Our conveyor and hoist drives have to slow heavy loads, and the energy that the motors return must be turned into heat outside the control cabinet.
We need an enclosed braking resistor that hangs on a non-combustible indoor wall beside the cabinet.

1. Quantity is 2,000 a year. It is a middle-priced product: cost matters, but not at the expense of life.
2. The drive needs 16 ohm at 20 °C, within 10%. Its DC link reaches 750 V while braking.
3. It must take 1 kW on average, without a break, in air at 50 °C. One stop can deliver 25 kJ in under a second, with the resistor already hot.
4. Room on the wall is 640 mm high, 220 mm wide and 200 mm deep. One fitter lifts it into place, so keep it under 5 kg.
5. It hangs on four M6 bolts, 170 mm apart across and 385 mm apart in height.
6. Protection is IP20 with the cables fitted. Hot and live hazards must be marked.
7. Cable trunking runs 150 mm to the left, people pass in front, and small things get dropped from above. Provide no air openings on those three sides. We keep 200 mm free on the right and below.
8. Cables arrive from the left at the foot: power of 1.5 to 10 mm² through an M20 gland, signal of 0.75 to 2.5 mm² through an M16 gland, and earth on an M4 ring lug. The cable is rated for 90 °C.
9. A normally closed contact, good for 1 A at 230 V, must open on a lasting overload. It must stay closed at full average load on a 50 °C day.
10. The fitter connects it without uncovering the hot part. For inspection, the inside must open with common tools and no wire undone. A 100 N tug on a cable must do no harm.
11. The maker is a sheet-metal and resistor-winding shop. Tooling money stretches to small parts only, and assembly is by hand.

# The design

## What a stop does to the wire

The link voltage across 16 ohm gives 750 / 16 = 47 A and 750² / 16 = 35 kW. A 25 kJ stop therefore lasts 0.7 s, or about 0.8 s in hot wire with a sixth more resistance, too short for air to help, so the wire must store the heat. The average load is gentler: √(1000 / 16) = 7.9 A.

That settles the wire. I use 1.4 mm nickel-chromium, 91 turns on each of two 40 mm tubes.

- Length: 2 × 91 × 130.1 mm = 23.7 m.
- Resistance: 0.00104 × 23,700 / 1.54 mm² = 16.0 ohm.
- One stop: about 288 g at 0.5 J/gK is 144 J/K, so 25 kJ warms it by about 175 K.
- Surface load: 1000 W over 1,041 cm² of wire is about 1 W/cm².

With 1 mm wire, 16 ohm needs only 12.1 m and 75 g. The same stop would then add about 670 K to a wire already near 500 °C, too much for the alloy.

## Fitting 683 mm of winding on the wall

At 3.75 mm pitch the two windings are 341 mm long each.

| Choice | Alternative | Why it loses |
|---|---|---|
| Two upright tubes in series | One 40 mm tube | 683 mm of winding plus 59 mm of ends is 742 mm; the room is 640 mm |
| | Tubes laid across | A 150 mm case between the wall bolts leaves at most 91 mm of winding each: at least eight tubes and their joints |
| Vented case | Closed case | Even a 640 × 150 × 200 mm case has only 0.41 m² of front, sides and ends; at an assumed 10 W/m²K it would run some 240 K over the room, with no cool place for terminals |
| Terminals at the foot | Terminals at the top | They would sit in the outgoing hot air |
| Spring-loaded tie rods | Rods nutted up hard | A hot steel rod outgrows the ceramic by an estimated 2 mm, and the tube would come loose |

Two tubes also bring both ends of the circuit to the bottom. Only a short link is needed at the top.

## Air in low, out on the right

The front, top and left are ruled out. Air enters through 25 slots in the underside (43.5 cm²) and the lower part of the right side, and leaves through that side's upper part. The right side has 156 slots, 271 cm² in all. Each slot is 29 × 6 mm, well under the 12.5 mm that IP20 allows.

The back plate is a hat section. Its flanges take the wall bolts, and its closed web leaves 25 mm of air before the wall. The web's top turns back 12 mm under the cover's top flap with a 0.4 mm gap, which keeps rising hot air off the wall.

## Holding brittle tubes in a case that grows

Each cordierite tube stands between two ribbed steatite caps on the lower bracket, and air rises through its bore. An M5 rod runs down the middle. A spring under the bracket, set from 21.5 to 16 mm, pulls it down with about 72 N. After 2 mm of growth about 46 N remains, still several times the element's weight.

Fired tubes vary by about 1%, or 4 mm in length. The 5.4 mm between the nuts at the top takes that up.

The 430 stainless bands are slit collars. Over the tube's scatter their 3 mm gap runs from 1.7 to 4.3 mm. Five disc springs under each screw, set down 0.5 mm in all, keep the band tight as it outgrows the ceramic: an estimated 0.33 mm of growth leaves 0.17 mm. How far they relax in the heat has to be tested. Wire, link and leads are welded to the bands, so no hot joint in the circuit depends on a screw.

## A switch that must not trip too soon

A bimetal disc that opens at 120 °C, within 5 K, breaks the contactor circuit directly. It hangs in the inlet air under a finger of the lower bracket, which both windings shine on. I estimate 110 °C there at 1.1 kW in a 50 °C room. Anywhere higher it would open at rated load.

## Cables and tugs

The terminal box is riveted to a tongue of the back plate. The tongue's end turns back to the wall as a heel. The cover's lower flap passes between the box's sides and two runners with 1 mm of play each way. A tug therefore lands on the wall and the cover after about 1° of swing, not on a 0.8 mm tongue alone.

The power terminals sit 14 mm in front of the earthed box back, in steatite. A separate L-shaped lid opens only this box. The box's sides turn in behind the lid over their whole height; with tabs at the two screws alone, 3 mm slits would stay open beside it.

## Who makes what at 2,000 a year

| Piece | Material | Process and what it asks |
|---|---|---|
| Guard | aluminium, 1 mm | laser and brake; two bends, and the one corner between its returns welded shut |
| Cover, back plate, heat shield | galvanised steel, 0.8 mm | turret punch and brake; corner reliefs. The cover's sides are deeper than its front is wide, so each long corner is bumped in two half bends |
| Terminal box, brackets | galvanised steel, 1 mm | turret punch and brake; one bracket shape for both ends |
| Lid | galvanised steel, 1 mm | laser, one bend |
| Tubes | cordierite C410 | extruded and fired; one section, loose fits; cemented once wound |
| Windings | nichrome | coiled, spot welded; even pitch |
| Bands | stainless 430, 1.5 mm | small stamping tool; inside bend radii of one thickness |
| Link | stainless 304, 0.8 mm | laser, two bends |
| Caps, blocks | steatite | dry pressed and fired; no threads or undercuts |
| Terminals | brass, nickel plated | sawn bar, drilled and tapped |
| Rod springs | stainless 304 | coiled, closed ends |
| Hot-surface sign | aluminium | laser, painted yellow, border and symbol printed in black; the rivet sits near the top corner, as its head would cover a symbol in the middle |
| Shock label | polyester film | border and symbol printed in black, die cut |

Bought: the thermal switch, silicone grommets and sealant, tie rods, disc springs, spacers, rivets, rivet nuts and screws. Rivet nuts and clinch nuts give thin sheet its threads.

## Building it from the back forwards

1. Band, wind, weld and cement each tube on the bench; fit caps and rod.
2. Set the nuts in the back plate. Fit the switch to the lower bracket and rivet that on.
3. Stand the elements in it, rivet the upper bracket, lock the rods, fit the springs and weld the link.
4. Rivet the heat shield on. Fill the terminal box on the bench and seal its two rear bend reliefs with silicone. Rivet it on, then fit the earth screw and connect the leads.
5. Set four nuts in the cover, screw the guard to it on its spacers and rivet the sign on. Slide the cover on from the front; fit four side bolts and six screws.
6. Test resistance, insulation and earth, then fit the lid.

## Check against the brief

| Need | Verdict |
|---|---|
| 1. 2,000 a year, middle price | Processes suit the volume; not costed, which must be done before release. Life isn't shown: wire, welds, cement and springs need a cycling test |
| 2. 16 ohm within 10% | Met by calculation, 16.0 ohm cold; the tube's 1% scatter leaves 9% for the wire; each unit measured |
| 2. 750 V | To be tested; 14 mm behind the power terminals, 15 mm from bands to the cover's sides |
| 3. 1 kW at 50 °C | To be tested; rated 1.1 kW, windings estimated near 500 °C |
| 3. 25 kJ stop | Wire met by calculation, about 175 K rise to some 675 °C, where the alloy stands about 1,100 °C; cement and welds to be tested |
| 4. Size | Met as drawn: 572 × 190 × 198 mm over the guard's screws, in 640 × 220 × 200 mm |
| 4. Under 5 kg | To be weighed: 4.75 kg by calculation. The guard's 0.09 m² is 0.24 kg of that in 1 mm aluminium; in 0.8 mm steel it would be 0.57 kg and take the whole to about 5.1 kg |
| 5. Wall bolts | Met; 7 × 10 mm slots, 170 × 385 mm apart |
| 6. IP20, markings | IP20 met with glands fitted, 6 mm slots; yellow triangles carry the printed ISO 7010 symbols, W017 for the hot surface on the guard and W012 for live parts on the lid; the hot sides and top have no sign yet, which is still open |
| 7. No openings left, front or top | Met once sealed: no vents there, the guard covers the bend reliefs at the cover's four front corners, and beside the lid only a 0.5 mm joint is left. The terminal box's two bend reliefs at the top rear, 4 mm square, are drawn open and get silicone sealant |
| 8. Cables | Sizes met: 5.5 mm bores for power, 3.8 mm for signal, M20 and M16 gland holes, M4 earth screw. The M16 gland is 12 mm from the box back and needs a lock nut 19 mm across flats |
| 8. 90 °C cable | To be tested; bare, the box roof is estimated just under 100 °C, so a heat shield stands 6 mm above it. The cable ends must be measured with it in place |
| 9. Contact | Current met, the disc is rated 10 A; its maker must confirm 230 V; trip point to be tested with the guard on, which holds heat in; there is only about 5 K of margin at 1.1 kW and 50 °C |
| 10. Access | Met; the lid covers only the terminals, and the cover carries no wire and comes off with a 3 mm hex key and a 10 mm spanner |
| 10. 100 N tug | To be tested |
| 11. Tooling | Met; dedicated tools only for small parts |

Two dangers remain. The case may reach about 210 °C, hence the sign. People pass in front, so a plain aluminium guard stands 15.5 mm off the hot cover on four stainless spacers and carries the sign. It is open below and on the right, for air. Its top and left returns reach 5 mm past the cover's bend reliefs, which would otherwise leave about 7 mm open at each front corner. The cover's sides and top stay bare, and hot, with no sign of their own. That is still open: they need guards, of light mesh to keep within the 0.25 kg left under 5 kg, as 1 mm aluminium sheet would take about 0.5 kg, unless the buyer, yet to be asked, settles for signs there. The guard's touch temperature and the airflow have to be tested. The switch is also too slow to save the winding from a heavy overload or a shorted chopper, so the drive must detect those. At 35 kW the wire gains some 240 K a second, so the drive's fault contact must also drop the mains contactor, in a time still to be worked out.

## Contactor wiring: still to be settled

How fast the fault contact must drop the mains contactor depends on the heat that the wire, welds and cement survive. That has to be worked out, and it holds up the release. The model that follows ends at the resistor's terminals and has no such wiring.

design.py (build123d, millimetres) builds the pieces and their assembly, and ends with product, the parts list, where each made piece names the folder of its shop programs. Its other words: joins: how the copies of a body hold; flexible: thin and springy; order: each copy with the way it comes from, and how far; stands: false if it is held, hung or bolted down; mounted: what a wall, door or bench holds; yearly: how many are made in a year; spec: the ratings, loads, sizes and flows of such a product; harnesses: wires and cables with their ends, holds and runs, cut to length. Part 1 of 2:

FILE: design.py
"""Wall-mounted braking resistor, 16 ohm, 1.1 kW, IP20: two wire-wound tubes in series in a steel case."""
from math import cos, hypot, pi, radians, sin, sqrt, tan
from types import SimpleNamespace

from build123d import *


# Case; the wall is the plane y = 0
HEIGHT, WIDTH, DEPTH = 570, 190, 178  # the guard makes it 572 high, and 198 deep over its screws
T, BEND_R = 0.8, 1  # sheet and inside radius
CASE_W, CASE_H, SIDE_H = 145, 488, 480
CASE_Z = HEIGHT - CASE_H / 2
COVER_R, COVER_REAR = 2.4, -8  # each long front corner is two half bends, drawn as one radius
FLAP_W, CORNER = 132, 7  # root of the end flaps, open corner relief
RIM_H, RIM_REAR, LIP_H = 10, -30, 3.4  # the flaps' rims lie inside the sides
TAB_W, TAB_H = 36, 32  # each rim has a tab for its side bolt
SCREW_PITCH, SCREW_Y, BOLT_Y = 222, -17, -98
INSIDE_W = CASE_W - 2 * T
SCREW_HOLE, BOLT_HOLE, LID_HOLE = 6.6, 7, 5.5  # wide enough for the scatter of the bends
CLEAR = {3: 3.4, 4: 4.5, 5: 5.5}  # clearance holes, ISO 273
RIVET_HOLE = 4.1
RIVET_NUT = {4: SimpleNamespace(hole=6, head=6.9, rim=0.5, length=10.5, thread=4.5, neck=4.7),
             5: SimpleNamespace(hole=7, head=7.9, rim=0.6, length=12.5, thread=5.5, neck=5.6),
             6: SimpleNamespace(hole=9, head=9.9, rim=0.6, length=14.5, thread=6.5, neck=7.2)}

# Vents: staggered rows of four and three slots; the front, top and left side are plain
VENT_L, VENT_W, VENT_PITCH, VENT_ROW = 29, 6, 33, 20
SIDE_VENT_Y, END_VENT_Z, FLOOR_VENT_Y = -100, 220, -136
# centre, pitch and count of each grid: the right side is open from flap to flap, the underside in front of the box
SIDE_VENTS = [((SIDE_VENT_Y, 0), (VENT_PITCH, VENT_ROW), (4 - k, 21 - k)) for k in (0, 1)]
SIDE_VENTS += [((SIDE_VENT_Y, s * END_VENT_Z), (3 * VENT_PITCH, VENT_ROW / 2), (2, 3)) for s in (-1, 1)]
FLOOR_VENTS = [((0, FLOOR_VENT_Y), (VENT_PITCH, VENT_ROW), (4 - k, 4 - k)) for k in (0, 1)]

# Front guard: it stands off the hot cover, and its top and left returns lap the cover's open corners
GUARD_T, GUARD_GAP, GUARD_LAP, GUARD_HOLE = 1, 1, 5, 5.5
SPACER_D, SPACER_L = 8, 15
GUARD_W, GUARD_H = CASE_W + 2 * (GUARD_GAP + GUARD_T), CASE_H + GUARD_GAP + GUARD_T
GUARD_FRONT = -DEPTH - RIVET_NUT[4].rim - SPACER_L - GUARD_T
GUARD_D = CORNER - DEPTH + GUARD_LAP - GUARD_FRONT
GUARD_SCREWS = [(x, z) for x in (-55, 55) for z in (-200, 200)]  # from the case's middle

# Back plate
HAT_W, HAT_D = INSIDE_W - 2 * RIVET_NUT[5].rim, 26  # raised middle
CLIP = 5  # clipped corners
SLOT_L, SLOT_W, SLOT_PITCH_X, SLOT_PITCH_Z = 10, 7, 170, 385  # for M6 wall bolts
TONGUE_W, TONGUE_Z = 98, 10  # carries the terminal box
HEEL_W, HEEL_Z = 80, 6  # the tongue's end turns back and bears on the wall
BAFFLE_D, BAFFLE_GAP = 12, 0.4  # the web's top turns back under the flap and keeps hot air off the wall
BAFFLE_Z = CASE_H / 2 - T - BAFFLE_GAP

# Terminal box and lid
BOX_T, BOX_RELIEF, BOX_GAP = 1, 4, 1
BOX_W, BOX_H, BOX_FRONT = 102, HEIGHT - CASE_H - BOX_GAP, -100
BOX_RIM = BOX_T + BOX_GAP / 2  # the lid's floor passes under the back and sides
ROOF_W = BOX_W - 2 * BOX_T - BOX_GAP
RUNNER_W, RUNNER_FRONT, RUNNER_REAR = 8, -85, -60  # flanges that lie over the cover's lower flap
RUNNER_TOP = BOX_H + T + 2 * BOX_GAP + BOX_T
NOTCH_Y = RUNNER_FRONT - BOX_GAP  # from here forward the flap lies over the box's sides and roof
BOX_BACK, LID_TAB_Y = -HAT_D - BOX_T, BOX_FRONT + BOX_T + RIVET_NUT[4].rim
LID_H, LID_CORNER = BOX_H, 1
LID_D = 76  # the lid's floor
LID_TAB_W, LID_TAB_Z, LID_RIM = 19, (32, 72), 6  # above and below the tabs a rim closes the gap beside the lid
LID_SCREWS = [(s * 44, 52) for s in (-1, 1)]
GLANDS = {20: (-69, 27), 16: (-39, 16)}  # y, z of the holes for EN 62444 glands; the M16 takes a brass lock nut, 19 AF
GLAND_PLAY = 0.4
BOX_RIVETS = [(s * 41, z) for s in (-1, 1) for z in (36, 70)]
EARTH = (-4, 18)
GROMMET_HOLE, GROMMET_BORE, GROMMET_D, GROMMET_LIP = 8, 5, 12, 1.8
SHIELD_Z, SHIELD_FRONT, SHIELD_FOOT = 87, -86, 15  # heat shield over the roof
SHIELD_RIVETS = [(s * 41, 96) for s in (-1, 1)]

# Two-pole blocks: sizes of the steatite body, of its brass terminals and of their screws
BLOCK_Z, BLOCK_PLAY, BLOCK_WEB, BLOCK_WELL, BLOCK_SCREW_PITCH = 52, 0.4, 5, 7.6, 10
POWER = SimpleNamespace(x=17, size=(36, 30, 39), pitch=21, floor=14, window=19, bar=(8, 23, 12), bore=5.5, bore_z=4,
                        mouth=6.8, screw=4, length=12, span=10.5, wire=1.8)  # for 1.5 to 10 mm2
SIGNAL = SimpleNamespace(x=-20, size=(28, 24, 24), pitch=17, floor=7, window=14, bar=(6, 18, 8), bore=3.8, bore_z=3,
                         mouth=4.6, screw=3, length=8, span=8, wire=1)  # for 0.75 to 2.5 mm2
CLINCH = SimpleNamespace(hole=4.2, shank=0.9, body=6.3, high=1.5, clear=7)  # M3 nuts in the box's back

# Elements
TUBE_D, TUBE_BORE, TUBE_L = 40, 34, 400
TUBE_PITCH, TUBE_Y = 70, -100
WIRE, TURNS, PITCH, RESISTIVITY = 1.4, 91, 3.75, 1.04e-3  # NiCr 30/20, ohm mm
TAIL, TAIL_R = 13, 2.5  # the wire's ends, spot welded to the bands
CEMENT = 0.5  # the coat that locks the turns and the bands to the tube
BAND_W, BAND_T, BAND_OPEN, BAND_Z = 12, 1.5, 18, 182  # width, thickness, degrees to each ear, place
BAND_GAP = 3  # between the ears when tight: 1.7 to 4.3, as a fired tube strays by 1%
EAR_HOLE, EAR_TIP, TAG_TIP = 27, 33, 47  # from the tube's axis; the longer ear is the welding tag
TAG_LAP, LINK_REACH = 11, 3  # the link laps the tag and turns beyond its tip
# disc springs, each set down 0.1 to 147 N; the hot band's girth gains 0.33 on the tube's, which leaves about 60 N
DISCS, DISC_D, DISC_BORE, DISC_T, DISC_H = 5, 8, 4.2, 0.4, 0.5
CAP_H, SPIGOT_D, SPIGOT_H, CAP_HUB, CAP_RIB, CAP_HOLE, CAP_LEAD = 5, 33, 6, 14, 4, 5.6, 1.5
# rod springs, in the inlet air: 72 N cold, and 46 N when the hot rod has gained 2 on the tube
SPRING = SimpleNamespace(wire=1.5, outer=10, coils=5.5, free=21.5, fitted=16)
ROD_L, ROD_OUT = 455, 6  # length, and reach past the upper shelf's face
COIL_R = (TUBE_D + WIRE) / 2
RUN_OFF = sqrt((COIL_R + BAND_T) ** 2 - COIL_R ** 2)  # along the tangent, until the wire stands as high as the band
OHMS = 2 * RESISTIVITY * TURNS * hypot(2 * pi * COIL_R, PITCH) / (pi * WIRE ** 2 / 4)

# Element brackets
BRACKET_T, BRACKET_FRONT, BRACKET_REAR, CHEEK_H = 1, -120, -78, 22
BRACKET_PLAY = 0.25  # a side, for the cover's tabs to pass the rivet nuts
BRACKET_W = INSIDE_W - 2 * (T + RIVET_NUT[6].rim + BRACKET_PLAY)
FOOT_W, FOOT_H = 50, 22
FOOT_RIVETS = [(s * 17, 14) for s in (-1, 1)]  # x, height over the shelf
SHELF = 212  # from the case's middle to each bracket
TUBE_Z = CASE_Z - SHELF + CAP_H + TUBE_L / 2  # the tubes stand on the lower shelf, and their length is free at the top

# Thermal switch, half-inch disc type, under a finger of the lower element bracket that both windings shine on.
# The inlet air keeps it near 110 C at 1.1 kW in a room at 50 C; anywhere higher up it would open at rated load.
FINGER_W, FINGER_FRONT = 34, -158
SWITCH_Y, SWITCH_PITCH, SWITCH_LONG, SWITCH_EAR = -147, 24, 32, 0.7
SWITCH_ENTRY = (SIGNAL.x, -72)  # where its leads pass the box's roof
SWITCH_CAP, SWITCH_CAP_H, SWITCH_BODY, SWITCH_BODY_H = 17, 4.5, 15, 11
SWITCH_TABS, SWITCH_TAB_W, SWITCH_TAB_T, SWITCH_H = 12, 6.3, 0.8, 20  # quick-connect tabs, IEC 61210

# Warning triangles: inscribed radius, corner radius, height of the centre
SIGN_R, SIGN_CORNER, SIGN_Z = 15, 2, 106
SIGN_HOLE, SIGN_RIVET_Z = 3.1, 124  # near the top corner, clear of the printed symbol
LABEL_R, LABEL_CORNER, LABEL_Z, LABEL_T = 7.5, 2.5, 38, 0.2

# Standard parts, by thread
COARSE = {3: 0.5, 4: 0.7, 5: 0.8, 6: 1}  # pitch
PAN = {3: (5.6, 2.4), 4: (8, 3.1)}  # head diameter, height
HEXAGON = {3: 5.5, 4: 7, 5: 8, 6: 10}  # across flats
NUT, THIN_NUT, LOCK_NUT = {3: 2.4, 4: 3.2}, {5: 2.5}, {4: 4.2, 5: 5.1}  # height
LOCK = (7.6, 0.9)  # M4 lock washer: diameter, thickness; drawn pressed flat and without the split
WASHER = {3: (6, 0.4), 4: (9, 0.8), 5: (10, 1)}  # the M3 is a curved spring washer, drawn pressed flat
WIDE_WASHER = (15, 1)
EAR_X = BAND_GAP / 2 + BAND_T
LINK_W = TUBE_PITCH - 2 * EAR_X

SIDES = (-1, 1)
UP = (Align.CENTER, Align.CENTER, Align.MIN)
DOWN = (Align.CENTER, Align.CENTER, Align.MAX)
TUBES = [(s * TUBE_PITCH / 2, TUBE_Y) for s in SIDES]
SWITCH_SCREWS = [(s * SWITCH_PITCH / 2, SWITCH_Y) for s in SIDES]
BLOCK_SCREWS = [(b.x, BLOCK_Z + s * BLOCK_SCREW_PITCH / 2) for b in (POWER, SIGNAL) for s in SIDES]
WEB_RIVETS = BOX_RIVETS + SHIELD_RIVETS + [(x, CASE_Z + s * (SHELF - z)) for s in SIDES for x, z in FOOT_RIVETS]
POLES = [(b.x + s * b.pitch / 2, BOX_BACK - b.floor - b.bore_z) for b in (POWER, SIGNAL) for s in SIDES]
ROOF_HOLES = [*POLES[:2], SWITCH_ENTRY]


def folded(*corners, radius, t=T):
    """Section of a bent sheet: one face runs through the corners, and the metal lies to its left."""
    with BuildSketch(mode=Mode.PRIVATE) as section:
        with BuildLine():
            FilletPolyline(*corners, radius=radius)
            offset(amount=t, side=Side.LEFT)
        make_face()
    return section.sketch


def vents(grids):
    with BuildSketch(mode=Mode.PRIVATE) as slots:
        for centre, pitch, count in grids:
            with Locations(centre), GridLocations(*pitch, *count):
                Rectangle(VENT_L, VENT_W)
    return slots.sketch


def triangle(radius, corner):
    with BuildSketch(mode=Mode.PRIVATE) as outline:
        RegularPolygon(2 * radius, 3, rotation=90)
        fillet(outline.vertices(), corner)
    return outline.sketch


def make_cover():
    """One blank: the front, two sides, and two end flaps whose tabs are bolted to the sides."""
    w, h, tab, outer = CASE_W / 2, CASE_H / 2, INSIDE_W / 2, COVER_R + T
    with BuildPart() as cover:
        for rear, length, high in (COVER_REAR, DEPTH + COVER_REAR - CORNER, RIM_H), (BOLT_Y + TAB_W / 2, TAB_W, TAB_H):
            with BuildSketch(Plane.XZ.offset(-rear)):
                add(folded((tab, h - high), (tab, h), (-tab, h), (-tab, h - high), radius=outer))
            extrude(amount=length)
        with Locations((0, 0, h - LIP_H)):  # the rims clear the back plate
            Box(CASE_W, -2 * RIM_REAR, RIM_H, align=DOWN, mode=Mode.SUBTRACT)
        mirror(about=Plane.XY)
        with BuildSketch():
            add(folded((-w, COVER_REAR), (-w, -DEPTH), (w, -DEPTH), (w, COVER_REAR), radius=outer))
        extrude(amount=SIDE_H / 2, both=True)
        with Locations((0, -DEPTH, h), (0, -DEPTH, -h)):
            Box(CASE_W, 2 * CORNER, 2 * CORNER, mode=Mode.SUBTRACT)
        with BuildSketch(Plane.YZ):
            add(folded((CORNER - DEPTH, h), (-DEPTH, h), (-DEPTH, -h), (CORNER - DEPTH, -h), radius=outer))
        extrude(amount=FLAP_W / 2, both=True)
        with BuildSketch(Plane.XY.offset(-h)):  # notch round the terminal box and air inlet
            Rectangle(BOX_W + 2 * BOX_GAP, -2 * NOTCH_Y)
            add(vents(FLOOR_VENTS))
        extrude(amount=T, mode=Mode.SUBTRACT)
        with BuildSketch(Plane.YZ.offset(w)):
            add(vents(SIDE_VENTS))
        extrude(amount=-T, mode=Mode.SUBTRACT)
        with BuildSketch(Plane.YZ):
            with Locations((SCREW_Y, 0)), GridLocations(0, SCREW_PITCH, 1, 3):
                Circle(SCREW_HOLE / 2)
            with Locations((BOLT_Y, 0)), GridLocations(0, 2 * SCREW_PITCH, 1, 2):
                Circle(BOLT_HOLE / 2)
        extrude(amount=w, both=True, mode=Mode.SUBTRACT)
        with BuildSketch(Plane.XZ.offset(DEPTH)), Locations(GUARD_SCREWS):
            Circle(RIVET_NUT[4].hole / 2)
        extrude(amount=-T, mode=Mode.SUBTRACT)
    return cover.part


def make_guard():
    """A front sheet with returns at the top and left; the corner between them is welded shut."""
    with BuildPart() as guard:
        for inset, mode in (0, Mode.ADD), (GUARD_T, Mode.SUBTRACT):
            with BuildPart(mode=Mode.PRIVATE) as body:
                with Locations((inset, GUARD_FRONT + inset, CASE_H / 2 + GUARD_GAP + GUARD_T - inset)):
                    Box(GUARD_W, GUARD_D, GUARD_H, align=(Align.CENTER, Align.MIN, Align.MAX))
                front = body.edges().group_by(Axis.Y)[0]
                fillet(front.group_by(Axis.X)[0] + front.group_by(Axis.Z)[-1], BEND_R + GUARD_T - inset)
            add(body.part, mode=mode)
        for places, d in (GUARD_SCREWS, GUARD_HOLE), ([(0, SIGN_RIVET_Z - CASE_Z)], SIGN_HOLE):
            with Locations(Plane.XZ), Locations(places):
                Hole(d / 2)
    return guard.part


def make_back_plate():
    """A hat section: its closed web and the air behind it shield the wall from the elements."""
    w, hat, outer = WIDTH / 2, HAT_W / 2, BEND_R + T
    web = Plane.XZ.offset(HAT_D).shift_origin((0, -HAT_D, -CASE_Z))
    with BuildPart() as plate:
        with BuildSketch():
            add(folded((-w, -T), (-hat, -T), (-hat, -HAT_D), (hat, -HAT_D), (hat, -T), (w, -T),
                       radius=(BEND_R, outer, outer, BEND_R)))
        extrude(amount=SIDE_H / 2, both=True)
        tips = plate.edges().filter_by(Axis.Y).group_by(Axis.X)
        chamfer(tips[0] + tips[-1], CLIP)
        with BuildSketch(Plane.XZ), GridLocations(SLOT_PITCH_X, SLOT_PITCH_Z, 2, 2):
            SlotOverall(SLOT_L, SLOT_W)
        extrude(amount=T, mode=Mode.SUBTRACT)
        with BuildSketch(Plane.YZ), Locations((SCREW_Y, 0)), GridLocations(0, SCREW_PITCH, 1, 3):
            Circle(RIVET_NUT[5].hole / 2)
        extrude(amount=hat, both=True, mode=Mode.SUBTRACT)
        with BuildSketch(web), Locations((0, TONGUE_Z)):
            Rectangle(TONGUE_W, BOX_H, align=(Align.CENTER, Align.MIN))
        extrude(amount=-T)
        with BuildSketch(Plane.YZ), Locations((0, -CASE_Z)):
            add(folded((-HAT_D, TONGUE_Z), (-HAT_D, HEEL_Z), (0, HEEL_Z), radius=outer))
        extrude(amount=HEEL_W / 2, both=True)
        with BuildSketch(Plane.YZ):
            add(folded((BAFFLE_D - HAT_D, BAFFLE_Z), (-HAT_D, BAFFLE_Z), (-HAT_D, SIDE_H / 2), radius=outer))
        extrude(amount=FLAP_W / 2, both=True)
        for places, d in (BLOCK_SCREWS, CLINCH.clear), (WEB_RIVETS, RIVET_HOLE), ([EARTH], CLEAR[4]):
            with Locations(web), Locations(places):
                Hole(d / 2)
    return plate.part


def make_terminal_box():
    """Back, sides and roof; each side has a tab for a lid screw and a runner.
    The cover's lower flap passes over the sides and under the runners, so it takes cable pull both ways."""
    w, t, outer = BOX_W / 2, BOX_T, BEND_R + BOX_T
    roof_front = BOX_FRONT + BOX_RELIEF
    with BuildPart() as box:
        with BuildSketch(Plane.XZ.offset(-RUNNER_REAR)):
            add(folded((w + RUNNER_W, RUNNER_TOP), (w - t, RUNNER_TOP), (w - t, BOX_H), radius=outer, t=t))
        extrude(amount=RUNNER_REAR - RUNNER_FRONT)
        mirror(about=Plane.YZ)
        with BuildSketch(Plane.XY.offset(BOX_RIM)):
            add(folded((w - LID_TAB_W, LID_TAB_Y), (w, LID_TAB_Y), (w, -HAT_D), (-w, -HAT_D), (-w, LID_TAB_Y),
                       (LID_TAB_W - w, LID_TAB_Y), radius=outer, t=t))
        extrude(amount=BOX_H - BOX_RIM)
        with BuildSketch(Plane.YZ):  # above and below the lid's screws the tabs narrow to a rim
            with Locations((BOX_FRONT, LID_TAB_Z[0] - BOX_H / 2), (BOX_FRONT, LID_TAB_Z[1] + BOX_H / 2)):
                Rectangle(2 * BOX_RELIEF, BOX_H)
        extrude(amount=w - LID_RIM, both=True, mode=Mode.SUBTRACT)
        with BuildSketch(Plane.YZ), Locations((-HAT_D, BOX_H)):  # bend reliefs
            Rectangle(2 * BOX_RELIEF, 2 * BOX_RELIEF)
        extrude(amount=w, both=True, mode=Mode.SUBTRACT)
        with BuildSketch(Plane.YZ):
            add(folded((-HAT_D, BOX_RIM), (-HAT_D, BOX_H), (roof_front, BOX_H), radius=outer, t=t))
        extrude(amount=w - BOX_RELIEF, both=True)
        with Locations((0, roof_front, BOX_H)):
            Box(ROOF_W, -roof_front - HAT_D - BOX_RELIEF, t, align=(Align.CENTER, Align.MIN, Align.MAX))
        with BuildSketch(Plane.YZ.offset(-w)):
            for size, at in GLANDS.items():
                with Locations(at):
                    Circle((size + GLAND_PLAY) / 2)
        extrude(amount=t, mode=Mode.SUBTRACT)
        with Locations(Plane.XY.offset(BOX_H)), Locations(ROOF_HOLES):
            Hole(GROMMET_HOLE / 2, t)
        with Locations(Plane.XZ.offset(-LID_TAB_Y)), Locations(LID_SCREWS):
            Hole(RIVET_NUT[4].hole / 2, t)
        for places, d in (BLOCK_SCREWS, CLINCH.hole), (BOX_RIVETS, RIVET_HOLE), ([EARTH], CLEAR[4]):
            with Locations(Plane.XZ.offset(-BOX_BACK)), Locations(places):
                Hole(d / 2, t)
    return box.part


def make_lid():
    """An L that closes the front and the underside of the box."""
    with BuildPart() as lid:
        with BuildSketch(Plane.YZ):
            add(folded((0, LID_H), (0, 0), (LID_D, 0), radius=BEND_R + BOX_T, t=BOX_T))
        extrude(amount=BOX_W / 2, both=True)
        fillet(lid.edges().filter_by(Axis.Y).group_by(Axis.Z)[-1], LID_CORNER)
        fillet(lid.edges().filter_by(Axis.Z).group_by(Axis.Y)[-1], LID_CORNER)
        with Locations(Plane.XZ), Locations(LID_SCREWS):
            Hole(LID_HOLE / 2)
    return lid.part


def make_bracket():
    """A shelf whose cheeks take the side bolts; its neck and riveted foot place it on the back plate.
    One shape serves both ends; the lower one carries the thermal switch on its finger."""
    w, t = BRACKET_W / 2, BRACKET_T
    with BuildPart() as bracket:
        with BuildSketch(Plane.XZ.offset(-BRACKET_REAR)):
            add(folded((w, -CHEEK_H), (w, 0), (-w, 0), (-w, -CHEEK_H), radius=BEND_R + t, t=t))
        extrude(amount=BRACKET_REAR - BRACKET_FRONT)
        with BuildSketch(Plane.YZ):
            add(folded((BRACKET_REAR, -t), (-HAT_D, -t), (-HAT_D, FOOT_H), radius=BEND_R + t, t=t))
        extrude(amount=FOOT_W / 2, both=True)
        with Locations((0, FINGER_FRONT)):
            Box(FINGER_W, BRACKET_FRONT - FINGER_FRONT, t, align=(Align.CENTER, Align.MIN, Align.MAX))
        for places, d in (TUBES, CLEAR[5]), (SWITCH_SCREWS, CLEAR[3]):
            with Locations(places):
                Hole(d / 2)
        with Locations(Plane.XZ), Locations(FOOT_RIVETS):
            Hole(RIVET_HOLE / 2)
        with Locations(Plane.YZ), Locations((BOLT_Y, SHELF - SCREW_PITCH)):
            Hole(RIVET_NUT[6].hole / 2)
    return bracket.part


def make_heat_shield():
    """It shades the terminal box's roof; the power leads pass its window and the switch leads its notch."""
    with BuildPart() as shield:
        with BuildSketch(Plane.YZ):
            add(folded((SHIELD_FRONT, SHIELD_Z), (-HAT_D, SHIELD_Z), (-HAT_D, SHIELD_Z + SHIELD_FOOT), radius=BEND_R + T))
        extrude(amount=TONGUE_W / 2, both=True)
        with BuildSketch(Plane.XY.offset(SHIELD_Z)):
            with Locations((POWER.x, POLES[0][1])):
                Rectangle(48, 16)
            with Locations((SWITCH_ENTRY[0], SHIELD_FRONT)):
                Rectangle(26, 48)
        extrude(amount=T, mode=Mode.SUBTRACT)
        with Locations(Plane.XZ), Locations(SHIELD_RIVETS):
            Hole(RIVET_HOLE / 2)
    return shield.part


def make_tube():
    with BuildPart() as tube:
        Cylinder(TUBE_D / 2, TUBE_L)
        Hole(TUBE_BORE / 2)
    return tube.part


def tail_corners(end):
    """The wire leaves the lower (-1) or upper (1) end of the helix along its tangent, then turns onto the band."""
    z = TURNS * PITCH / 2
    knee = z + RUN_OFF * PITCH / (2 * pi * COIL_R)
    return [(COIL_R, 0, end * z), (COIL_R, end * RUN_OFF, end * knee), (COIL_R, end * RUN_OFF, end * (knee + TAIL))]


def make_winding():
    """8 ohm of resistance wire."""
    with BuildPart() as winding:
        with BuildLine() as path:
            for end in SIDES:
                FilletPolyline(tail_corners(end), radius=TAIL_R)
            for turn in range(TURNS):
                Helix(PITCH, PITCH, COIL_R, center=(0, 0, (turn - TURNS / 2) * PITCH))
        with BuildSketch(Plane(tail_corners(-1)[-1])):
            Circle(WIRE / 2)
        sweep(path=path.wire(), is_frenet=False)
    return winding.part


def make_band():
    """A slit collar: a sprung screw across the open ears draws it tight, and carries no joint of the circuit."""
    r, a, slit = TUBE_D / 2, radians(BAND_OPEN), BAND_GAP / 2
    leave = (r * sin(a), r * cos(a))
    knee = (slit, leave[1] + (leave[0] - slit) * tan(a))
    with BuildPart() as band:
        with BuildSketch():
            with BuildLine():
                CenterArc((0, 0), r, -90, 180 - BAND_OPEN)
                FilletPolyline(leave, knee, (slit, TAG_TIP), radius=2 * BAND_T)
                offset(amount=BAND_T, side=Side.RIGHT)
            make_face()
            mirror(about=Plane.YZ)
            with Locations((0, EAR_TIP)):
                Rectangle(r, r, align=(Align.MAX, Align.MIN), mode=Mode.SUBTRACT)
        extrude(amount=BAND_W / 2, both=True)
        with Locations(Plane.YZ), Locations((EAR_HOLE, 0)):
            Hole(CLEAR[4] / 2)
    return band.part


def make_link():
    """Welded to the tags of the upper bands, it puts the two windings in series."""
    w = LINK_W / 2
    with BuildPart() as link:
        with BuildSketch():
            add(folded((w, -TAG_LAP), (w, LINK_REACH), (-w, LINK_REACH), (-w, -TAG_LAP), radius=BEND_R + T))
        extrude(amount=BAND_W / 2, both=True)
    return link.part


def make_centring_cap():
    """A hub with four stepped ribs, between which air rises through the tube."""
    r, spigot, top = TUBE_D / 2, SPIGOT_D / 2, CAP_H + SPIGOT_H
    with BuildPart() as cap:
        with BuildSketch() as star:
            Circle(CAP_HUB / 2)
            with PolarLocations(0, 2, angular_range=180):
                Rectangle(2 * TUBE_D, CAP_RIB)
            fillet(star.vertices(), 1)
        extrude(amount=top)
        with BuildSketch(Plane.XZ):
            Polygon((0, 0), (r, 0), (r, CAP_H), (spigot, CAP_H), (spigot, top - CAP_LEAD), (spigot - CAP_LEAD, top),
                    (0, top), align=None)
        revolve(axis=Axis.Z, mode=Mode.INTERSECT)
        with Locations((0, 0, top)):
            CounterSinkHole(CAP_HOLE / 2, CAP_HOLE / 2 + CAP_LEAD, counter_sink_angle=60)
    return cap.part


def make_rod_spring():
    return make_washer(SPRING.outer - 2 * SPRING.wire, SPRING.outer, SPRING.fitted)


def block(b):
    """Windows from the front and slots from the back meet as two channels, so it presses without undercut.
    The terminals slide in from above onto a step; their screws' heads stay in the windows however far they are undone."""
    wide, long, high = [size + BLOCK_PLAY for size in b.bar]
    with BuildPart() as body:
        with BuildSketch():
            RectangleRounded(*b.size[:2], 2)
        extrude(amount=b.size[2])
        chamfer(body.edges().group_by(Axis.Z)[-1], 0.5)
        with Locations((0, 0, b.floor)), GridLocations(b.pitch, 0, 2, 1):
            Box(wide, b.window, b.size[2], align=UP, mode=Mode.SUBTRACT)
            with Locations((0, long / 2)):
                Box(wide, 2 * long, high, align=UP, mode=Mode.SUBTRACT)
        with GridLocations(b.pitch, 2 * b.window, 2, 2):
            Box(wide, b.window, b.floor + b.bore_z + wide / 2, align=UP, mode=Mode.SUBTRACT)
        with Locations((0, 0, b.size[2])), GridLocations(0, BLOCK_SCREW_PITCH, 1, 2):
            CounterBoreHole(CLEAR[3] / 2, BLOCK_WELL / 2, b.size[2] - BLOCK_WEB)
    return body.part


def terminal(b):
    """The bore is wider than the screws, whose tips close to 0.5 above its floor before their heads seat."""
    with BuildPart() as bar:
        Box(*b.bar, align=UP)
        with Locations(Plane.XZ), Locations((0, b.bore_z)):
            Hole(b.bore / 2)
        chamfer(bar.edges().filter_by(GeomType.CIRCLE), (b.mouth - b.bore) / 2)
        with Locations((0, 0, b.bar[2])), GridLocations(0, b.span, 1, 2):
            Hole(b.screw / 2, b.bar[2] - b.bore_z)
    return bar.part


def make_power_block():
    return block(POWER)


def make_signal_block():
    return block(SIGNAL)


def make_power_terminal():
    return terminal(POWER)


def make_signal_terminal():
    return terminal(SIGNAL)


def make_warning_sign():
    with BuildPart() as sign:
        extrude(triangle(SIGN_R, SIGN_CORNER), T)
        with Locations((0, SIGN_RIVET_Z - SIGN_Z)):
            Hole(SIGN_HOLE / 2)
    return sign.part


def make_shock_label():
    with BuildPart() as label:
        extrude(triangle(LABEL_R, LABEL_CORNER), LABEL_T)
    return label.part


def make_thermostat_cap():
    with BuildPart() as cap:
        Cylinder(SWITCH_CAP / 2, 1.5, align=UP)
        fillet(cap.edges().group_by(Axis.Z)[0], 0.5)
        Cylinder(SWITCH_BODY / 2 - 0.1, SWITCH_CAP_H, align=UP)
        with Locations((0, 0, 0.6)):
            Cylinder(SWITCH_BODY / 2 - 0.5, SWITCH_CAP_H, align=UP, mode=Mode.SUBTRACT)
    return cap.part


def make_thermostat_body():
    with BuildPart() as body:
        with Locations((0, 0, SWITCH_BODY_H)):
            Cylinder(SWITCH_BODY / 2 - 0.5, SWITCH_BODY_H - 0.6, align=DOWN)
            Cylinder(SWITCH_BODY / 2, SWITCH_BODY_H - SWITCH_CAP_H, align=DOWN)
            fillet(body.edges().group_by(Axis.Z)[-1], 0.4)
            Box(1.6, SWITCH_BODY - 2, 3)  # the rib between the tabs
    return body.part


def make_thermostat_flange():
    """Its ring lies on the cap's brim and its ears step down, so the screws press the cap on the sheet."""
    brim, tip = SWITCH_CAP / 2, SWITCH_LONG / 2
    with BuildPart() as flange:
        with BuildSketch(Plane.XZ):
            Polygon((0, 1.5), (brim + 0.1, 1.5), (brim + 0.3, 0.1), (tip, 0.1), (tip, SWITCH_EAR),
                    (brim + 0.75, SWITCH_EAR), (brim + 0.55, 2.1), (0, 2.1), align=None)
            mirror(about=Plane.YZ)
        extrude(amount=tip, both=True)
        with BuildSketch():
            with BuildSketch(mode=Mode.PRIVATE) as rounds:
                Circle(brim + 1.6)
                with GridLocations(SWITCH_PITCH, 0, 2, 1):
                    Circle(tip - SWITCH_PITCH / 2)
            make_hull(rounds.sketch.edges())
            Circle(SWITCH_BODY / 2 + 0.1, mode=Mode.SUBTRACT)
            with GridLocations(SWITCH_PITCH, 0, 2, 1):
                Circle(CLEAR[3] / 2, mode=Mode.SUBTRACT)
        extrude(amount=SWITCH_CAP_H, mode=Mode.INTERSECT)
    return flange.part


def make_thermostat_tabs():
    x = SWITCH_TABS / 2
    with BuildPart() as tabs:
        with Locations((x, 0, SWITCH_BODY_H)):
            Box(SWITCH_TAB_T, SWITCH_TAB_W, SWITCH_H - SWITCH_BODY_H, align=UP)
            with Locations((-2.1, 0)):
                Box(5, SWITCH_TAB_W, SWITCH_TAB_T, align=UP)
            with Locations((-2.6, 0)):
                Cylinder(1.5, 1.5, align=UP)  # rivet
        chamfer(tabs.edges().group_by(Axis.Z)[-1].filter_by(Axis.X), 1)
        with Locations(Plane.YZ), Locations((0, SWITCH_H - 4)):
            Hole(0.9)
        mirror(about=Plane.YZ)
    return tabs.part


def make_grommet():
    with BuildPart() as grommet:
        with Locations((0, 0, GROMMET_LIP / 2), (0, 0, -BOX_T - GROMMET_LIP / 2)):
            Cylinder(GROMMET_D / 2, GROMMET_LIP)
        fillet(grommet.edges().filter_by(GeomType.CIRCLE), 0.7)
        Cylinder(GROMMET_HOLE / 2, BOX_T, align=DOWN)
        Hole(GROMMET_BORE / 2)
    return grommet.part


def make_pan_screw(d, length):
    across, high = PAN[d]
    with BuildPart() as screw:
        Cylinder(across / 2, high, align=UP)
        fillet(screw.edges().sort_by(Axis.Z)[-1], 0.55 * high)
        Cylinder(d / 2, length, align=DOWN)
        chamfer(screw.edges().sort_by(Axis.Z)[0], 0.12 * d)
        with Locations((0, 0, high)), PolarLocations(0, 2, angular_range=180):
            Box(d, d / 4, high, mode=Mode.SUBTRACT)
    return screw.part


def make_cover_screw():
    with BuildPart() as screw:
        Cylinder(9.5 / 2, 2.75, align=UP)
        fillet(screw.edges().sort_by(Axis.Z)[-1], 2.4)
        Cylinder(5 / 2, 16, align=DOWN)
        with BuildSketch(Plane.XY.offset(2.75)):
            RegularPolygon(3 / 2, 6, major_radius=False)
        extrude(amount=-2, mode=Mode.SUBTRACT)
    return screw.part


def make_side_bolt():
    with BuildPart() as bolt:
        with BuildSketch():
            RegularPolygon(HEXAGON[6] / 2, 6, major_radius=False)
        extrude(amount=4)
        Cylinder(6 / 2, 16, align=DOWN)
    return bolt.part


def make_nut(d, heights=NUT):
    with BuildPart() as nut:
        with BuildSketch():
            RegularPolygon(HEXAGON[d] / 2, 6, major_radius=False)
        extrude(amount=heights[d])
        Hole(d / 2)
    return nut.part


def make_washer(bore, across, thick):
    with BuildPart() as washer:
        Cylinder(across / 2, thick, align=UP)
        Hole(bore / 2)
    return washer.part


def make_band_spring():
    """Discs stacked face to face and back to back; the first bears on the ear with its rim."""
    r0, r1, cone = DISC_BORE / 2, DISC_D / 2, DISC_H - DISC_T
    with BuildPart() as stack:
        with BuildSketch(Plane.XZ):
            for k in range(DISCS):
                inner, outer = (k * DISC_H + rise for rise in ((0, cone) if k % 2 else (cone, 0)))
                under = [(r0, inner), (r0 + 0.2, inner), (r1 - 0.2, outer), (r1, outer)]
                Polygon(*under, *[(r, z + DISC_T) for r, z in reversed(under)], align=None)
        revolve(axis=Axis.Z)
    return stack.part


def make_clinch_nut():
    with BuildPart() as nut:
        Cylinder(CLINCH.body / 2, CLINCH.high, align=UP)
        Cylinder(CLINCH.hole / 2, CLINCH.shank, align=DOWN)
        Hole(3 / 2)
    return nut.part


def make_rivet(d, grip):
    with BuildPart() as rivet:  # as set; body and broken mandrel are one solid
        Cylinder(1.05 * d, 0.4 * d, align=UP)
        fillet(rivet.edges().sort_by(Axis.Z)[-1], 0.3 * d)
        Cylinder(0.3 * d, d, align=UP, mode=Mode.SUBTRACT)
        Cylinder(d / 2, grip + 1.4 * d, align=DOWN)
        with Locations((0, 0, -grip)):
            Cylinder(0.72 * d, d / 2, align=DOWN)
    return rivet.part


def make_rivet_nut(d):
    n = RIVET_NUT[d]
    body, deep = n.hole - 0.1, n.length - n.rim
    with BuildPart() as nut:  # as sold, before its neck is folded behind the sheet
        Cylinder(n.head / 2, n.rim, align=UP)
        Cylinder(body / 2, deep, align=DOWN)
        chamfer(nut.faces().sort_by(Axis.Z)[0].edges(), 0.4)
        with Locations((0, 0, -0.6)), PolarLocations(body / 2, 24):  # knurl
            Box(0.3, 0.06 * body, deep, align=DOWN, mode=Mode.SUBTRACT)
        with Locations((0, 0, n.rim)):
            CounterBoreHole(d / 2, n.neck / 2, n.length - n.thread)
    return nut.part


def make_tie_rod():
    with BuildPart() as rod:
        Cylinder(5 / 2, ROD_L, align=DOWN)
    return rod.part


def copies(piece, seats, lift=0):
    """A copy on each seat, lifted along the seat's own axis."""
    return [seat * Pos(0, 0, lift) * piece for seat in seats]


if __name__ == "__main__":
    FORWARD, BACKWARD, FLIP = Rot(90, 0, 0), Rot(-90, 0, 0), Rot(0, 180, 0)
    shelves = [Pos(0, 0, CASE_Z - SHELF), Pos(0, 0, CASE_Z + SHELF) * FLIP]
    tubes = [Pos(x, y, TUBE_Z) for x, y in TUBES]
    tube_ends = [tube * turn * Pos(0, 0, -TUBE_L / 2 - CAP_H) for tube in tubes for turn in (Rot(), FLIP)]
    cap_tops = [tube * Pos(0, 0, TUBE_L / 2 + CAP_H) for tube in tubes]
    rod_feet, rod_heads = [[Pos(x, y) * shelf * FLIP for x, y in TUBES] for shelf in shelves]
    # the lower ears point to the wall and the upper ones to the front, with their tags toward the middle
    bands = [tube * Pos(0, 0, k * BAND_Z) * Rot(90 + k * 90, 90 + s * 90, 0) for s, tube in zip(SIDES, tubes) for k in SIDES]
    ears, tags = [[band * Pos(s * EAR_X, EAR_HOLE) * Rot(0, s * 90, 0) for band in bands] for s in SIDES]
    feet = [shelf * Pos(x, T - HAT_D, z) * BACKWARD for shelf in shelves for x, z in FOOT_RIVETS]
    switch = shelves[0] * Pos(0, SWITCH_Y, -BRACKET_T) * FLIP
    switch_seats = [shelves[0] * Pos(*at) for at in SWITCH_SCREWS]
    block_seats = [Pos(x, BOX_BACK, z) * FORWARD for x, z in BLOCK_SCREWS]
    power, signal = [Pos(b.x, BOX_BACK, BLOCK_Z) * FORWARD for b in (POWER, SIGNAL)]
    power_poles = [power * Pos(s * POWER.pitch / 2, 0, POWER.floor) for s in SIDES]
    signal_poles = [signal * Pos(s * SIGNAL.pitch / 2, 0, SIGNAL.floor) for s in SIDES]
    power_clamps, signal_clamps = [
        [pole * Pos(0, s * b.span / 2, b.bore_z - b.bore / 2 + b.wire + b.length) for pole in poles for s in SIDES]
        for b, poles in ((POWER, power_poles), (SIGNAL, signal_poles))]
    earth = Pos(EARTH[0], BOX_BACK, EARTH[1]) * FORWARD
    earth_lug = earth * Pos(0, 0, LOCK[1] + NUT[4])
    earth_nuts = [earth, earth_lug * Pos(0, 0, 2 * WASHER[4][1])]
    cover_seats = [Pos(s * CASE_W / 2, SCREW_Y, CASE_Z + k * SCREW_PITCH) * Rot(0, s * 90, 0) for s in SIDES for k in (-1, 0, 1)]
    bolt_seats = [Pos(s * CASE_W / 2, BOLT_Y, CASE_Z + k * SCREW_PITCH) * Rot(0, s * 90, 0) for s in SIDES for k in SIDES]
    box_seats = [Pos(x, T - HAT_D, z) * BACKWARD for x, z in BOX_RIVETS]
    shield_seats = [Pos(x, T - HAT_D, z) * BACKWARD for x, z in SHIELD_RIVETS]
    guard_seats = [Pos(x, -DEPTH, CASE_Z + z) * FORWARD for x, z in GUARD_SCREWS]
    sign_seat = Pos(0, GUARD_FRONT - T, SIGN_RIVET_Z) * FORWARD
    lid_seats = [Pos(x, BOX_FRONT, z) * FORWARD for x, z in LID_SCREWS]

    assembly = Compound(children=[
        Pos(0, 0, CASE_Z) * make_back_plate(),  # Back plate-1
        *copies(make_rivet_nut(5), cover_seats, (HAT_W - CASE_W) / 2),  # Cover nut
        Pos(0, 0, CASE_Z) * make_cover(),  # Cover-1
        *copies(make_washer(5.3, *WIDE_WASHER), cover_seats),  # Cover washer
        *copies(make_cover_screw(), cover_seats, WIDE_WASHER[1]),  # Cover screw
        *copies(make_side_bolt(), bolt_seats),  # Side bolt
        *copies(make_rivet_nut(6), bolt_seats, (BRACKET_W - CASE_W) / 2),  # Side nut
        *copies(make_rivet_nut(4), guard_seats),  # Guard nut
        *copies(make_washer(4.3, SPACER_D, SPACER_L), guard_seats, RIVET_NUT[4].rim),  # Guard spacer
        Pos(0, 0, CASE_Z) * make_guard(),  # Guard-1
        *copies(make_pan_screw(4, 30), guard_seats, -DEPTH - GUARD_FRONT),  # Guard screw
        Pos(0, GUARD_FRONT, SIGN_Z) * FORWARD * make_warning_sign(),  # Warning sign-1
        sign_seat * make_rivet(3, T + GUARD_T),  # Sign rivet-1
        *copies(make_bracket(), shelves),  # Bracket
        *copies(make_rivet(4, T + BRACKET_T), feet),  # Bracket rivet
        Pos(0, 0, 0) * make_heat_shield(),  # Heat shield-1
        *copies(make_rivet(4, 2 * T), shield_seats),  # Shield rivet
        *copies(make_tube(), tubes),  # Tube
        *copies(make_winding(), [tubes[0], tubes[1] * Rot(0, 0, 180)]),  # Winding
        *copies(make_band(), bands),  # Band
        Pos(0, TUBE_Y - TAG_TIP, TUBE_Z + BAND_Z) * Rot(0, 0, 180) * make_link(),  # Link-1
        *copies(make_band_spring(), ears),  # Band spring
        *copies(make_pan_screw(4, 16), ears, DISCS * DISC_H),  # Band screw
        *copies(make_nut(4, LOCK_NUT), tags),  # Band nut
        *copies(make_centring_cap(), tube_ends),  # Centring cap
        *copies(make_tie_rod(), rod_heads, ROD_OUT),  # Tie rod
        *copies(make_washer(5.3, *WASHER[5]), cap_tops),  # Cap washer
        *copies(make_nut(5, LOCK_NUT), cap_tops, WASHER[5][1]),  # Cap nut
        *copies(make_nut(5, THIN_NUT), [head * face for face in (FLIP, Pos(0, 0, BRACKET_T)) for head in rod_heads]),  # Shelf nut
        *copies(make_rod_spring(), rod_feet, BRACKET_T),  # Rod spring
        *copies(make_washer(5.3, *WASHER[5]), rod_feet, BRACKET_T + SPRING.fitted),  # Rod washer
        *copies(make_nut(5, LOCK_NUT), rod_feet, BRACKET_T + SPRING.fitted + WASHER[5][1]),  # Rod nut
        switch * make_thermostat_cap(),  # Thermostat cap-1
        switch * make_thermostat_body(),  # Thermostat body-1
        switch * make_thermostat_flange(),  # Thermostat flange-1
        switch * make_thermostat_tabs(),  # Thermostat tabs-1
        *copies(make_pan_screw(3, 6), [seat * FLIP for seat in switch_seats], BRACKET_T + SWITCH_EAR),  # Thermostat screw
        *copies(make_washer(3.2, *WASHER[3]), switch_seats),  # Thermostat washer
        *copies(make_nut(3), switch_seats, WASHER[3][1]),  # Thermostat nut
        Pos(0, 0, 0) * make_terminal_box(),  # Terminal box-1
        *copies(make_rivet(4, T + BOX_T), box_seats),  # Box rivet
        *copies(make_grommet(), [Pos(*at, BOX_H) for at in ROOF_HOLES]),  # Grommet
        power * make_power_block(),  # Power block-1
        signal * make_signal_block(),  # Signal block-1
        *copies(make_power_terminal(), power_poles),  # Power terminal
        *copies(make_signal_terminal(), signal_poles),  # Signal terminal
        *copies(make_pan_screw(POWER.screw, POWER.length), power_clamps),  # Power screw
        *copies(make_pan_screw(SIGNAL.screw, SIGNAL.length), signal_clamps),  # Signal screw
        *copies(make_washer(3.2, *WASHER[3]), block_seats, BLOCK_WEB),  # Block washer
        *copies(make_pan_screw(3, 10), block_seats, BLOCK_WEB + WASHER[3][1]),  # Block screw
        *copies(make_clinch_nut(), [seat * FLIP for seat in block_seats], BOX_T),  # Block nut
        earth * FLIP * Pos(0, 0, BOX_T + T) * make_pan_screw(4, 16),  # Earth screw-1
        *copies(make_washer(4.1, *LOCK), earth_nuts),  # Earth lock washer
        *copies(make_nut(4), earth_nuts, LOCK[1]),  # Earth nut
        *copies(make_washer(4.3, *WASHER[4]), [earth_lug, earth_lug * Pos(0, 0, WASHER[4][1])]),  # Earth washer
        Pos(0, BOX_FRONT, 0) * make_lid(),  # Lid-1
        *copies(make_rivet_nut(4), lid_seats, BOX_FRONT - LID_TAB_Y),  # Lid nut
        *copies(make_pan_screw(4, 12), lid_seats),  # Lid screw
        Pos(0, BOX_FRONT, LABEL_Z) * FORWARD * make_shock_label(),  # Shock label-1
    ])

LEFT, RIGHT, FRONT, REAR, BELOW, ABOVE = [-1, 0, 0], [1, 0, 0], [0, -1, 0], [0, 1, 0], [0, 0, -1], [0, 0, 1]
VOLTS, WATTS = 750, 1100
AMPS = round(sqrt(WATTS / OHMS), 1)
GALVANISED = {"material": "galvanised steel DX51D", "finish": "zinc steel"}
STAINLESS = {"material": "stainless steel 304", "finish": "stainless steel"}
PLATED = {"material": "zinc steel", "finish": "zinc steel"}
STEATITE = {"material": "ceramic steatite", "finish": "white ceramic"}
BRASS = {"material": "brass C360", "finish": "nickel"}
THERMOSTAT = "bimetal disc thermostat, 120 C, opens when hot, 10 A"
STEEL_RIVET = {"bought": "blind rivet ISO 15979, 4 x 6", "material": "mild steel", "finish": "zinc steel", "set": True}
CURVED_WASHER = {"bought": "curved spring washer M3, DIN 137 A, 3.2 x 6 x 0.4", **STAINLESS}


def lock_nut(d):
    return {"bought": f"all-metal prevailing torque nut M{d}, DIN 980 V", **STAINLESS,
            "threads": [{"male": False, "d": d, "pitch": COARSE[d], "from": [0, 0, 0], "to": [0, 0, LOCK_NUT[d]]}]}


def rivet_nut(d):
    n = RIVET_NUT[d]
    end = n.rim - n.length
    return {"bought": f"blind rivet nut M{d}, reduced head, sheet 0.5-3, steel", **PLATED,
            "threads": [{"male": False, "d": d, "pitch": COARSE[d], "from": [0, 0, end + n.thread], "to": [0, 0, end]}]}


def put(piece, numbers, way, travel=30):
    return {"put": [f"{piece}-{n}" for n in numbers], "from": way, "travel": travel}


def element_steps(n):
    """Banded, wound and cemented on the bench; the rod's free end then leads the element into the lower bracket."""
    lower, upper = both = 2 * n - 1, 2 * n
    outside, inside = (LEFT, RIGHT) if n == 1 else (RIGHT, LEFT)
    return [{"group": f"element {n}", "steps": [
                {"put": [f"Tube-{n}"]}, put("Band", [lower], BELOW), put("Band", [upper], ABOVE),
                put("Band spring", both, outside), put("Band screw", both, outside), put("Band nut", both, inside),
                {"put": [f"Winding-{n}"], "in_place": "wound"},
                put("Centring cap", [upper], ABOVE), put("Tie rod", [n], ABOVE, ROD_L),
                put("Cap washer", [n], ABOVE), put("Cap nut", [n], ABOVE), put("Centring cap", [lower], BELOW, 50)]},
            {"put": [f"@element {n}"], "path": [[0, 0, 30], [0, -120, 0]]}]


def block_steps(name):
    return [{"group": name, "steps": [{"put": [f"{name} block-1"]}, put(f"{name} terminal", (1, 2), ABOVE),
                                      put(f"{name} screw", (1, 2, 3, 4), FRONT)]},
            {"put": [f"@{name}"], "from": BELOW, "travel": BOX_H}]


def power_lead(n, length):
    """Nickel-plated copper in mica and glass braid; its end is crimped in a nickel sleeve, spot welded to the band's tag."""
    tag, pole = (SIDES[n - 1] * (LINK_W + BAND_T) / 2, TUBE_Y + TAG_TIP - TAG_LAP / 2), POLES[n - 1]
    shelf = CASE_Z - SHELF - BRACKET_T
    return {"name": f"Power lead {n}", "after": "Box rivet-1",
            "ends": {"band": {"on": f"Band-{2 * n - 1}", "by": "weld",
                              "at": [*tag, TUBE_Z - BAND_Z - BAND_W / 2], "out": BELOW},
                     "pole": {"on": f"Power terminal-{n}", "by": "ferrule",
                              "at": [*pole, BLOCK_Z + POWER.bar[1] / 2], "out": ABOVE}},
            "runs": [["band", length, [*tag, shelf], [(tag[0] + pole[0]) / 2, pole[1], shelf - 12], [*pole, BOX_H], "pole"]],
            "wires": [[f"R{n}", "band.1", "pole.1", "2.5 mm2 mica glass 450 C 1000 V white", AMPS]]}


def switch_lead(n, length):
    """Its receptacle, insulated for 150 C, is crimped on once the lead is through the grommet."""
    s, (x, y) = SIDES[n - 1], SWITCH_ENTRY
    tab = [s * SWITCH_TABS / 2, SWITCH_Y, CASE_Z - SHELF - BRACKET_T - SWITCH_H + 4]
    return {"name": f"Switch lead {n}", "after": "Signal screw-1",
            "ends": {"tab": {"on": "Thermostat tabs-1", "by": "flag 6.3", "at": tab, "out": REAR,
                             "after": "Box rivet-1", "fitted_in_place": True},
                     "pole": {"on": f"Signal terminal-{n}", "by": "ferrule",
                              "at": [*POLES[n + 1], BLOCK_Z + SIGNAL.bar[1] / 2], "out": ABOVE}},
            "runs": [["tab", length, [x + s, y, BOX_H + 4], [x + s, y, BOX_H - 5], "pole"]],
            "wires": [[f"T{n}", "tab.1", "pole.1", "0.75 mm2 PTFE 1000 V white", 1]]}


product = {
    "name": "Enclosed braking resistor, 16 ohm, 1.1 kW",
    "yearly": 2000,
    "pieces": {
        "Back plate": {"folder": "back_plate", **GALVANISED},
        "Cover": {"folder": "cover", **GALVANISED},
        "Terminal box": {"folder": "terminal_box", **GALVANISED},
        "Lid": {"folder": "lid", **GALVANISED},
        "Bracket": {"folder": "bracket", **GALVANISED},
        "Heat shield": {"folder": "heat_shield", **GALVANISED},
        "Guard": {"folder": "guard", "material": "aluminium 5052-H32", "finish": "aluminium"},
        "Tube": {"folder": "tube", "material": "ceramic C410", "finish": "white ceramic"},
        "Winding": {"folder": "winding", "material": "nichrome", "flexible": True,
                    "finish": "stainless steel"},
        "Band": {"folder": "band", **STAINLESS, "material": "stainless steel 430"},  # grows a third less than 304
        "Link": {"folder": "link", **STAINLESS},
        "Centring cap": {"folder": "centring_cap", **STEATITE},
        "Rod spring": {"folder": "rod_spring", **STAINLESS},
        "Power block": {"folder": "power_block", **STEATITE},
        "Signal block": {"folder": "signal_block", **STEATITE},
        "Power terminal": {"folder": "power_terminal", **BRASS},
        "Signal terminal": {"folder": "signal_terminal", **BRASS},
        "Warning sign": {"folder": "warning_sign", "material": "aluminium 5052-H32", "finish": "#e6d800 paint"},
        "Shock label": {"folder": "shock_label", "material": "polyester film", "finish": "#e6d800 plastic"},
        "Thermostat cap": {"bought": THERMOSTAT, "material": "aluminium", "finish": "aluminium", "grams": 0.8},
        "Thermostat body": {"bought": THERMOSTAT, "material": "phenolic", "finish": "black plastic", "grams": 2.4},
        "Thermostat flange": {"bought": THERMOSTAT, **PLATED, "grams": 1.5},
        "Thermostat tabs": {"bought": THERMOSTAT, "material": "tinned brass", "finish": "tin", "grams": 1.4},
        "Grommet": {"bought": "silicone grommet for an 8 mm hole, 8 x 5, 1 mm panel, 200 C", "material": "silicone",
                    "finish": "red rubber", "grams": 0.4, "flexible": True},
        "Sign rivet": {**STEEL_RIVET, "bought": "blind rivet ISO 15979, 3 x 6"},
        "Bracket rivet": STEEL_RIVET, "Box rivet": STEEL_RIVET, "Shield rivet": STEEL_RIVET,
        "Cover screw": {"bought": "ISO7380 M5x16", "finish": "zinc steel"}, "Cover nut": rivet_nut(5),
        "Cover washer": {"bought": "large or penny washer ISO7093 M5, 15 x 1, zinc steel", **PLATED},
        "Side bolt": {"bought": "ISO4017 M6x16"}, "Side nut": rivet_nut(6),
        "Lid screw": {"bought": "ISO7045 M4x12"}, "Lid nut": rivet_nut(4),
        "Guard screw": {"bought": "ISO7045 M4x30", **STAINLESS}, "Guard nut": rivet_nut(4),
        "Guard spacer": {"bought": f"plain spacer sleeve for M4, {SPACER_D} x 4.3 x {SPACER_L}", **STAINLESS},
        "Tie rod": {"bought": f"ROD M5x{ROD_L}", "material": "mild steel", "finish": "blackened steel"},  # too hot for zinc
        "Cap washer": {"bought": "ISO7089 M5", **STAINLESS}, "Cap nut": lock_nut(5),
        "Rod washer": {"bought": "ISO7089 M5", **STAINLESS}, "Rod nut": lock_nut(5),
        "Shelf nut": {"bought": "ISO4035 M5", **STAINLESS},
        "Band screw": {"bought": "ISO7045 M4x16", **STAINLESS}, "Band nut": lock_nut(4),
        "Band spring": {"bought": f"stack of {DISCS} disc springs DIN 2093 A, 8 x 4.2 x 0.4, 210 N, X22CrMoV12-1 for 500 C",
                        "material": "stainless spring steel", "finish": "blackened steel", "grams": 0.55},
        "Earth screw": {"bought": "ISO7045 M4x16"},
        "Earth lock washer": {"bought": "spring lock washer M4, DIN 127 B, 4.1 x 7.6 x 0.9", **PLATED},
        "Earth washer": {"bought": "ISO7089 M4"}, "Earth nut": {"bought": "ISO4032 M4"},
        "Power screw": {"bought": "ISO7045 M4x12"}, "Signal screw": {"bought": "ISO7045 M3x8"},
        "Block screw": {"bought": "ISO7045 M3x10"}, "Block washer": CURVED_WASHER,
        "Block nut": {"bought": "CLINCH M3"},
        "Thermostat screw": {"bought": "ISO7045 M3x6"}, "Thermostat washer": CURVED_WASHER,
        "Thermostat nut": {"bought": "ISO4032 M3"},
    },
    "joins": [
        *[[f"Band-{n}", f"Tube-{(n + 1) // 2}", "clamp"] for n in (1, 2, 3, 4)],
        *[[f"Band-{n}", f"Winding-{(n + 1) // 2}", "weld"] for n in (1, 2, 3, 4)],  # resistance spot welds
        *[["Link-1", f"Band-{n}", "weld"] for n in (2, 4)],  # resistance spot welds
        *[[f"Winding-{n}", f"Tube-{n}", "glue"] for n in (1, 2)],  # the tube's coat of refractory cement
        *[[f"Block nut-{n}", "Terminal box-1", "press"] for n in (1, 2, 3, 4)],
        # a rivet nut's neck swells in its hole and folds behind the sheet
        *[[f"Cover nut-{n}", "Back plate-1", "crimp"] for n in range(1, 7)],
        *[[f"Side nut-{n}", f"Bracket-{2 - n % 2}", "crimp"] for n in (1, 2, 3, 4)],
        *[[f"Lid nut-{n}", "Terminal box-1", "crimp"] for n in (1, 2)],
        *[[f"Guard nut-{n}", "Cover-1", "crimp"] for n in (1, 2, 3, 4)],
        *[["Sign rivet-1", sheet, "stake"] for sheet in ("Guard-1", "Warning sign-1")],  # set by its mandrel
        ["Shock label-1", "Lid-1", "glue"],
    ],
